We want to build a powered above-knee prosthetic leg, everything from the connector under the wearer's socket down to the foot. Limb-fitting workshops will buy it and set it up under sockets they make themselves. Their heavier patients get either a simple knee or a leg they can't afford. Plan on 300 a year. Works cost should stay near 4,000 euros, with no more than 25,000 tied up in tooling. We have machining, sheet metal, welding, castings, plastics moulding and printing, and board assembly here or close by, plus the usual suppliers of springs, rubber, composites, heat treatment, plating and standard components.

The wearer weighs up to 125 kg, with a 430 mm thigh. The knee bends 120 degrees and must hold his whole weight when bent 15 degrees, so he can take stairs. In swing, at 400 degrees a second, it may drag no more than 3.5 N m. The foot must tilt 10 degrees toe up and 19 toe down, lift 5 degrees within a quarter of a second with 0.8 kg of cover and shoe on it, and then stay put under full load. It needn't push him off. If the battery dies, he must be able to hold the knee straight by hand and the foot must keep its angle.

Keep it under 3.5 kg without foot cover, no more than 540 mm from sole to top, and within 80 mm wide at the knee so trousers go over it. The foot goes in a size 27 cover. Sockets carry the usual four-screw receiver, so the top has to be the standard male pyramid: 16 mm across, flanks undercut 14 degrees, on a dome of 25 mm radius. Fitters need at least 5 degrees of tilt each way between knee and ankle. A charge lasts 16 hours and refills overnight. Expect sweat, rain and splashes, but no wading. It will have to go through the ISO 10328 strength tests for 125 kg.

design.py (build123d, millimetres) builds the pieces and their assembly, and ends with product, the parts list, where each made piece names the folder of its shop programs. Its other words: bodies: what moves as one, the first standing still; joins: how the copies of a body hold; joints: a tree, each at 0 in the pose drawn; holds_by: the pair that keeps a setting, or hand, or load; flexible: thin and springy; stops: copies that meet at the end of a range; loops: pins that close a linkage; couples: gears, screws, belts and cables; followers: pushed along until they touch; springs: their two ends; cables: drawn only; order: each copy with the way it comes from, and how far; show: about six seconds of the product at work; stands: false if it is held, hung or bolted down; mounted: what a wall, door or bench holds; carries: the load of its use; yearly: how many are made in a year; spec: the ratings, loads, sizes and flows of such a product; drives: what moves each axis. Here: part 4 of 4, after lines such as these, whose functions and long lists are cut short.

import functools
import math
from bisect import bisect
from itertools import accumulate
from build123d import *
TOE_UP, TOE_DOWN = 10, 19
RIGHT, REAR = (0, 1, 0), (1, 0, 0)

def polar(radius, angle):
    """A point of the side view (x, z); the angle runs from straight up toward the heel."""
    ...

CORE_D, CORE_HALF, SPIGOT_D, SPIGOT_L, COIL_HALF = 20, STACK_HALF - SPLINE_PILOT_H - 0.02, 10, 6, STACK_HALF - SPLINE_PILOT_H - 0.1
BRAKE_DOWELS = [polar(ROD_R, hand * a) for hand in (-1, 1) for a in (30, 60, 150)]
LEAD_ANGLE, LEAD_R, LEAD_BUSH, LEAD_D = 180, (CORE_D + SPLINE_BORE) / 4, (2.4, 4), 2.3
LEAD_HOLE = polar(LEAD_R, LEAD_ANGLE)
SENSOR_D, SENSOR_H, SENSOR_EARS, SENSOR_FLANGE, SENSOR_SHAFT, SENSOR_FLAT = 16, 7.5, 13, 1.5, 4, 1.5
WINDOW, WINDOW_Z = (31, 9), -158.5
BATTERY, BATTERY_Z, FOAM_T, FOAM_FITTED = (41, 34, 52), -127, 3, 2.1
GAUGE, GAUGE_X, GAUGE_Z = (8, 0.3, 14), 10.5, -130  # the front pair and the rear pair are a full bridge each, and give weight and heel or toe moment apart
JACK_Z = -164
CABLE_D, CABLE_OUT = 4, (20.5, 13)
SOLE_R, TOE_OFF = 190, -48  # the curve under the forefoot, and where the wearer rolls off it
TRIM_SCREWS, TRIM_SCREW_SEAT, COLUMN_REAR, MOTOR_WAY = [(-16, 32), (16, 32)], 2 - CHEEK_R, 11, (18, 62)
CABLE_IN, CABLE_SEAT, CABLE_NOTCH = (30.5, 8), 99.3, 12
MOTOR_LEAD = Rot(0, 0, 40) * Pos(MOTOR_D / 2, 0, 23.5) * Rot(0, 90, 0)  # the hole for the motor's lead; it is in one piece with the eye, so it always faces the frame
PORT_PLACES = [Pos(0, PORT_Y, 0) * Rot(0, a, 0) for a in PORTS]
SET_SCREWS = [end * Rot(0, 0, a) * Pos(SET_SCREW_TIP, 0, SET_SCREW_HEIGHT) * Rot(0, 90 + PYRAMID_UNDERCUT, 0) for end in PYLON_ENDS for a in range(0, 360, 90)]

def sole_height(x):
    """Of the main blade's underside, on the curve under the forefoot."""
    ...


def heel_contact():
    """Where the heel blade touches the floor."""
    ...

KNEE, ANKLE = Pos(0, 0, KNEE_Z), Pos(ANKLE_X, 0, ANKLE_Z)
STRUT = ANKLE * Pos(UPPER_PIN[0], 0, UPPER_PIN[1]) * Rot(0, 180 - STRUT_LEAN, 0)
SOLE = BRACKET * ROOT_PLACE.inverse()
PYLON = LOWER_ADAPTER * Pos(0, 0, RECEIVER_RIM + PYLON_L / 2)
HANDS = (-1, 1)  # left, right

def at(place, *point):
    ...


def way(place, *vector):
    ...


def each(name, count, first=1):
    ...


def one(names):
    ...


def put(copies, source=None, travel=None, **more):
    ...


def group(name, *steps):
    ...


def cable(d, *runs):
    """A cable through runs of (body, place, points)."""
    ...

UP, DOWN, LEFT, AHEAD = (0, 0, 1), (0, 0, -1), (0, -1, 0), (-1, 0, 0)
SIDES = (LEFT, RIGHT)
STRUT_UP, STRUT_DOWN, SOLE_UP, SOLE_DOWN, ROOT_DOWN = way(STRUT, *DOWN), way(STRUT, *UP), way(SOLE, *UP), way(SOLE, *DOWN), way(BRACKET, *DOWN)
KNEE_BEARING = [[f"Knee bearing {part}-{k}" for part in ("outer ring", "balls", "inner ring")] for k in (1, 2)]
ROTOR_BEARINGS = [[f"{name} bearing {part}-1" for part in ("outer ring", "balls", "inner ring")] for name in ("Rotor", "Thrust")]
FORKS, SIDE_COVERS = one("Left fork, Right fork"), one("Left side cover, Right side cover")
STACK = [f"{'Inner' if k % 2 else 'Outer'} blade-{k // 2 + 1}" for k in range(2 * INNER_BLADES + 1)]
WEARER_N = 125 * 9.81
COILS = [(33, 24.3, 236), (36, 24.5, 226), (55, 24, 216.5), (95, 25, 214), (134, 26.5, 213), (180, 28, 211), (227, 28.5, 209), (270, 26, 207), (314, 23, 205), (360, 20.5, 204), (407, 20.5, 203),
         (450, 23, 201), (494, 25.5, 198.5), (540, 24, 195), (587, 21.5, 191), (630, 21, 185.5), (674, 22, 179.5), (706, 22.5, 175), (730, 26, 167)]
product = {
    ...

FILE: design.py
    # Supply: the 14.8 V pack feeds the knee board (plus, thermistor, minus) through a 5 A fuse. A 24 V adaptor refills it through the socket, a 1 A fuse
    # and the board's charger, which gives 0.5 A up to 16.6 V, and only while the pack's thermistor reads 0 to 40 C.
    #   14.8 V, 2.6 A  brake coil (coil lead), by a bridge that chops it at up to 2.7 A and reverses it after each stance, to clear the blades' magnetism;
    #                  coil and bridge need 12.5 V for that current at 60 C, and 14.3 V at 100 C; the bridge then loses 2.3 W, and is 41 K warmer than the frame;
    #                  the processor follows the coil's temperature by its resistance, and sounds the beeper long before it must ease the current
    #   14.8 V, 1.3 A  ankle board and its stepper driver, behind a 2 A fuse of their own (link cable: supply and two data wires); the phases are chopped at 1 A (motor lead)
    #   3.3 V, 0.1 A   on each board: processor, gyroscope with accelerometer, angle sensor (sensor leads), two gauge bridges (gauge leads), beeper, vibrator, lamps, keys
    # The two keys put both boards to sleep, with coil, motor, gauges and angle sensors cut off; under 1 mA is left. There is no emergency stop. Leads of 1 mm are flat cables.
    # The leads of battery, socket and link lie in loops, so that they are plugged in through the empty pocket while battery and calf cover lie beside the leg.
    "cables": [
        cable(CABLE_D, ("shin", KNEE, [(*CABLE_OUT, -186), (*CABLE_OUT, -192)]), ("shin", Pos(), [(*polar(r, 90 - a), z) for a, r, z in COILS]), ("shin", ANKLE, [(*CABLE_IN, 106), (*CABLE_IN, 97)])),
        cable(1, ("shin", KNEE, [(-12, 9.5, WINDOW_Z), (3, 10, WINDOW_Z), (16, 11, -158), (28, 12, -159), (33, 11, -166), (30, 10, -175), (24, 9, -176), (21, 9, -170), (24, 10, -164),
                                 (28, 12, -167), (25, 14, -174), (*CABLE_OUT, -180), (*CABLE_OUT, -186)])),
        cable(1, ("shin", ANKLE, [(*CABLE_IN, 97), (30.3, 10, 92), (28, 15.5, 88), (19, 18.5, 86), (0, 18.5, 86), (-11, 18.5, 86), (-15, 17, 86), (-15.5, 12, 86)])),
        *(cable(1.4, ("shin", KNEE, [(14, y, BATTERY_Z - BATTERY[2] / 2), (17, y, -157.5), (27, y, -159), (32, y - 1, -166), (30, y, -175), (22, y, -176), (18, y, -169), (12, y, -162), (0, y, WINDOW_Z), (-12, y, WINDOW_Z)]))
          for y in (-7.3, -9.3, -11.3)),
        cable(1.4, ("shin", KNEE, [(27, 0, JACK_Z), (23, 0, -166), (22.5, 1, -172), (27, 3, -174), (32, 3, -178), (28, 3, -183), (21, 5.8, -182), (18, 6, -173), (16, 4, -164), (5, 1, -159), (-12, 0, WINDOW_Z)])),
        *(cable(d, ("shin", KNEE, [*start, (2, h * 29, -40), (3, h * 29, -51), (-4, h * 29, -60), (-16, h * 28.7, -62), (-22, h * 22, -62), (-22, h * 11, -63), (-21, h * 6, -71), (-21, h * 6, -81)]))
          for h, d, start in ((-1, LEAD_D, [(LEAD_HOLE[0], y, LEAD_HOLE[1]) for y in (-COIL_HALF, -21)] + [(0.5, -26.5, -15), (1.5, -29, -21.5)]),
                              (1, 1, [(0, 24, -SENSOR_D / 2), (0, 25.5, -12), (0, 28.5, -16.5), (1, 29, -23)]))),
        *(cable(1, ("shin", KNEE, [(GAUGE_X, h * 23.3, GAUGE_Z), (-GAUGE_X, h * 23.3, GAUGE_Z), (-15, h * 23.2, GAUGE_Z), (-19.5, h * 21, GAUGE_Z), (-21, h * 16, GAUGE_Z)])) for h in HANDS),
        cable(LEAD_D, ("motor", STRUT * MOTOR_LEAD, [(0, 0, -3), (0, 0, 1)]),
              ("shin", ANKLE, [(10.5, 17.5, 66.5), (7, 19.5, 64), *((x, MOTOR_WAY[0] + 1.3, MOTOR_WAY[1]) for x in (2, -10)), (-14.5, 17.8, MOTOR_WAY[1]), (-16, 12, MOTOR_WAY[1])])),
        cable(1, ("shin", ANKLE, [(-2.4, 20, 6.2), (-5, 20.2, 12.7), (-9, 20.2, 22.9), (-12, 17, 27), (-14, 11, 30), (-15.5, 8, 35), (-15.5, 8, 39)])),
        cable(1, ("shin", ANKLE, [(-11, -2.8, 28.8), (-13.5, -5.5, 31.5), (-15.5, -7, 35), (-15.5, -7, 39)])),
    ],
    "order": [
        put("Knee housing-1"), put("Top shim-1", UP, 5), put("Top pyramid-1", UP, 20), put("Cross pin-1", REAR, 45),
        group("spline", put("Inner spline-1"), put(each("Brake dowel", len(BRAKE_DOWELS)), RIGHT, 35)),
        group("magnet", put("Side plate-1"), put("Brake seal-1", RIGHT, 10), put("Coil lead bush-1", LEFT, 12), put("Core-1", RIGHT, 10), put("Brake coil-1", RIGHT, 30), put("@spline", RIGHT, 40)),
        put("@magnet", LEFT, 45), *(put(blade, RIGHT, 35) for blade in STACK),
        group("lid", put("Side plate-2"), put("Brake seal-2", LEFT, 10)), put("@lid", RIGHT, 15),
        *(put(bearing, out, 10) for bearing, out in zip(KNEE_BEARING, SIDES)),
        put("Left fork-1", LEFT, 15), group("fork", put("Right fork-1"), put("Stop pad-1", UP, 5)), put("@fork", RIGHT, 25),
        put(each("Tie rod", 3), RIGHT, 55), put(each("Tie rod nut", 3), LEFT, 10), put(each("Tie rod nut", 3, 4), RIGHT, 10),
        put("Brake fluid-1", in_place="poured"), *(put(f"Fill plug-{k}", way(place, *UP), 15) for k, place in enumerate(PORT_PLACES, 1)),
        put(one("Knee sensor, Knee sensor shaft"), RIGHT, 12), put(each("Sensor screw", 2), RIGHT, 15), put("Sensor arm-1", RIGHT, 12),
        put("Lock pin-1", LEFT, 60), put("Lock button-1", LEFT, 10), put("Lock button-2", RIGHT, 12), put(one("Detent body, Detent ball"), AHEAD, 15),
        group("follower", put("Tappet-1"), put(one("Roller inner ring, Roller outer ring"), UP, 15), put("Roller pin-1", RIGHT, 15)),
        group("shin", put("Shin frame-1"), put("Extension spring-1", UP, 50), put("@follower", UP, 20), put("Tappet screw-1", REAR, 12),
              put("Adapter shim-1", DOWN, 5), put("Pyramid adapter-1", DOWN, 18), put("Cross pin-2", REAR, 30),
              put(each("Strain gauge", 2), LEFT, 5), put(each("Strain gauge", 2, 3), RIGHT, 5), put("Gap pad-1", AHEAD, 5), put(each("Board spacer", 4), AHEAD, 5), put("Knee board-1", AHEAD, 10),
              put(each("Board screw", 4), AHEAD, 12), put("Battery pad-1", REAR, 30)),
        put("@shin", DOWN, 65), put(each("Fork screw", 4), LEFT, 16), put(each("Fork screw", 4, 5), RIGHT, 16),
        group("front", put("Shin cover-1"), put(each("Cover insert", 4), REAR, 30), put("Kneecap-1", AHEAD, 20), put(each("Kneecap screw", 2), REAR, 50)),
        put("@front", AHEAD, 50), put(each("Cover screw", 4), REAR, 40),
        put("Pylon-1", DOWN, 20), *(put(f"Alignment screw-{k}", way(PYLON * SET_SCREWS[k - 1], *UP), 15) for k in range(5, 9)),
        group("rotor", put("Rotor nut-1"), put("Motor rotor-1", STRUT_UP, 25), put("Rotor shim-1", STRUT_UP, 15), put(ROTOR_BEARINGS[1], STRUT_DOWN, 18)),
        group("screw", put("Lead screw-1"), put("Eye bush-2", LEFT, 12), put("Boot-1", STRUT_UP, 55)),
        group("spindle", put("Motor cap-1"), put("@rotor", STRUT_UP, 22), put("@screw", STRUT_DOWN, 32), *(put(c, STRUT_UP, 30) for c in one("Slip washer, Stop buffer, Stop washer, Stop screw"))),
        group("strut", put("Motor housing-1"), put("Eye bush-1", LEFT, 12), put(ROTOR_BEARINGS[0], STRUT_DOWN, 36), put("Motor stator-1", STRUT_DOWN, 28),
              put("Motor lead bush-1", way(STRUT * MOTOR_LEAD, *UP), 5), put("@spindle", STRUT_DOWN, 36)),
        group("pivot", put("Pivot pin-1"), put("Pivot magnet-1", RIGHT, 5)),
        group("heel", put("Heel blade-1"), put(each("Sleeve nut", 2), SOLE_DOWN, 12)),
        group("hood", put("Ankle trim-1"), put("Cable relief-2", AHEAD, 25)),
        group("ankle", put("Ankle frame-1"), put("Adapter shim-2", UP, 5), put("Pyramid adapter-2", UP, 20), put("Cross pin-3", LEFT, 35),
              put("Pivot bush-1", path=[[0, 8, 0], [0, 0, -25]]), put("Pivot bush-2", path=[[0, -8, 0], [0, 0, -25]]),
              put("Foot bracket-1", DOWN, 30), put("@pivot", LEFT, 40), put("Pivot screw-1", ROOT_DOWN, 20), put("Ankle sensor-1", RIGHT, 8),
              put("@strut", way(STRUT, -1, 0, 0), 40), put("Lower pin-1", LEFT, 40), *(put(f"Keeper screw-{k}", out, 10) for k, out in enumerate(SIDES, 1)),
              put("Vibrator-1", AHEAD, 5), put(each("Board spacer", 2, 5), AHEAD, 5), put("Ankle board-1", AHEAD, 10), put(each("Board screw", 2, 5), AHEAD, 12),
              put("@hood", REAR, 60), put(each("Trim screw", 2), AHEAD, 30), put("Ankle shell-1", AHEAD, 55), put("Upper pin-1", LEFT, 50), put("Pin screw-1", REAR, 30),
              *(put(f"Oval cap-{k}", out, 10) for k, out in enumerate(SIDES, 1)), put("Keypad-1", AHEAD, 10), put(each("Light pipe", 3), AHEAD, 12),
              put("Main blade-1", ROOT_DOWN, 10), put(each("Root washer", 2), ROOT_DOWN, 5), put(each("Root bolt", 2), ROOT_DOWN, 22),
              put("@heel", SOLE_DOWN, 15), put(each("Foot washer", 2), SOLE_UP, 5), put(each("Foot bolt", 2), SOLE_UP, 12)),
        put("@ankle", DOWN, 20), *(put(f"Alignment screw-{k}", way(PYLON * SET_SCREWS[k - 1], *UP), 15) for k in range(1, 5)),
        group("calf", put("Calf cover-1"), put("Charging socket-1", REAR, 15), put("Socket nut-1", AHEAD, 40), put("Battery pad-2", AHEAD, 40), put("Cable relief-1", AHEAD, 25)),
        put("Battery-1", REAR, 45), put("@calf", REAR, 35), put(each("Calf screw", 2), REAR, 30), *(put(cover, out, 20) for cover, out in zip(SIDE_COVERS, SIDES)),
    ],
    "show": [{"move": {"knee": 8, "ankle": 0}, "seconds": 0.5}, {"move": {"knee": 2, "ankle": 0}, "seconds": 0.5}, {"move": {"knee": 62, "ankle": 5}, "seconds": 0.6},
             {"move": {"knee": 0, "ankle": 0}, "seconds": 0.6}, {"move": {"knee": 45, "ankle": TOE_UP}, "seconds": 0.8},
             {"move": {"knee": 100, "ankle": -TOE_DOWN}, "seconds": 1.7}, {"move": {"knee": 0, "ankle": 0}, "seconds": 1.4}],
    "stands": False, "mounted": ["Top pyramid-1"],  # the wearer's socket holds it
    "carries": [{"on": ["Main blade-1", "Heel blade-1"], "newtons": round(WEARER_N), "way": UP}],
    "spec": {"grams": 3010, "size": [None, None, 491], "volts": 14.8, "run_hours": 16,
             "loads": [{"on": "Main blade-1", "newtons": round(WEARER_N), "way": UP, "at": at(SOLE, TOE_OFF, 0, sole_height(TOE_OFF))},  # 150 N m at the ankle
                       {"on": "Heel blade-1", "newtons": round(WEARER_N), "way": UP, "at": at(SOLE, heel_contact()[0], 0, heel_contact()[1])}]},
}
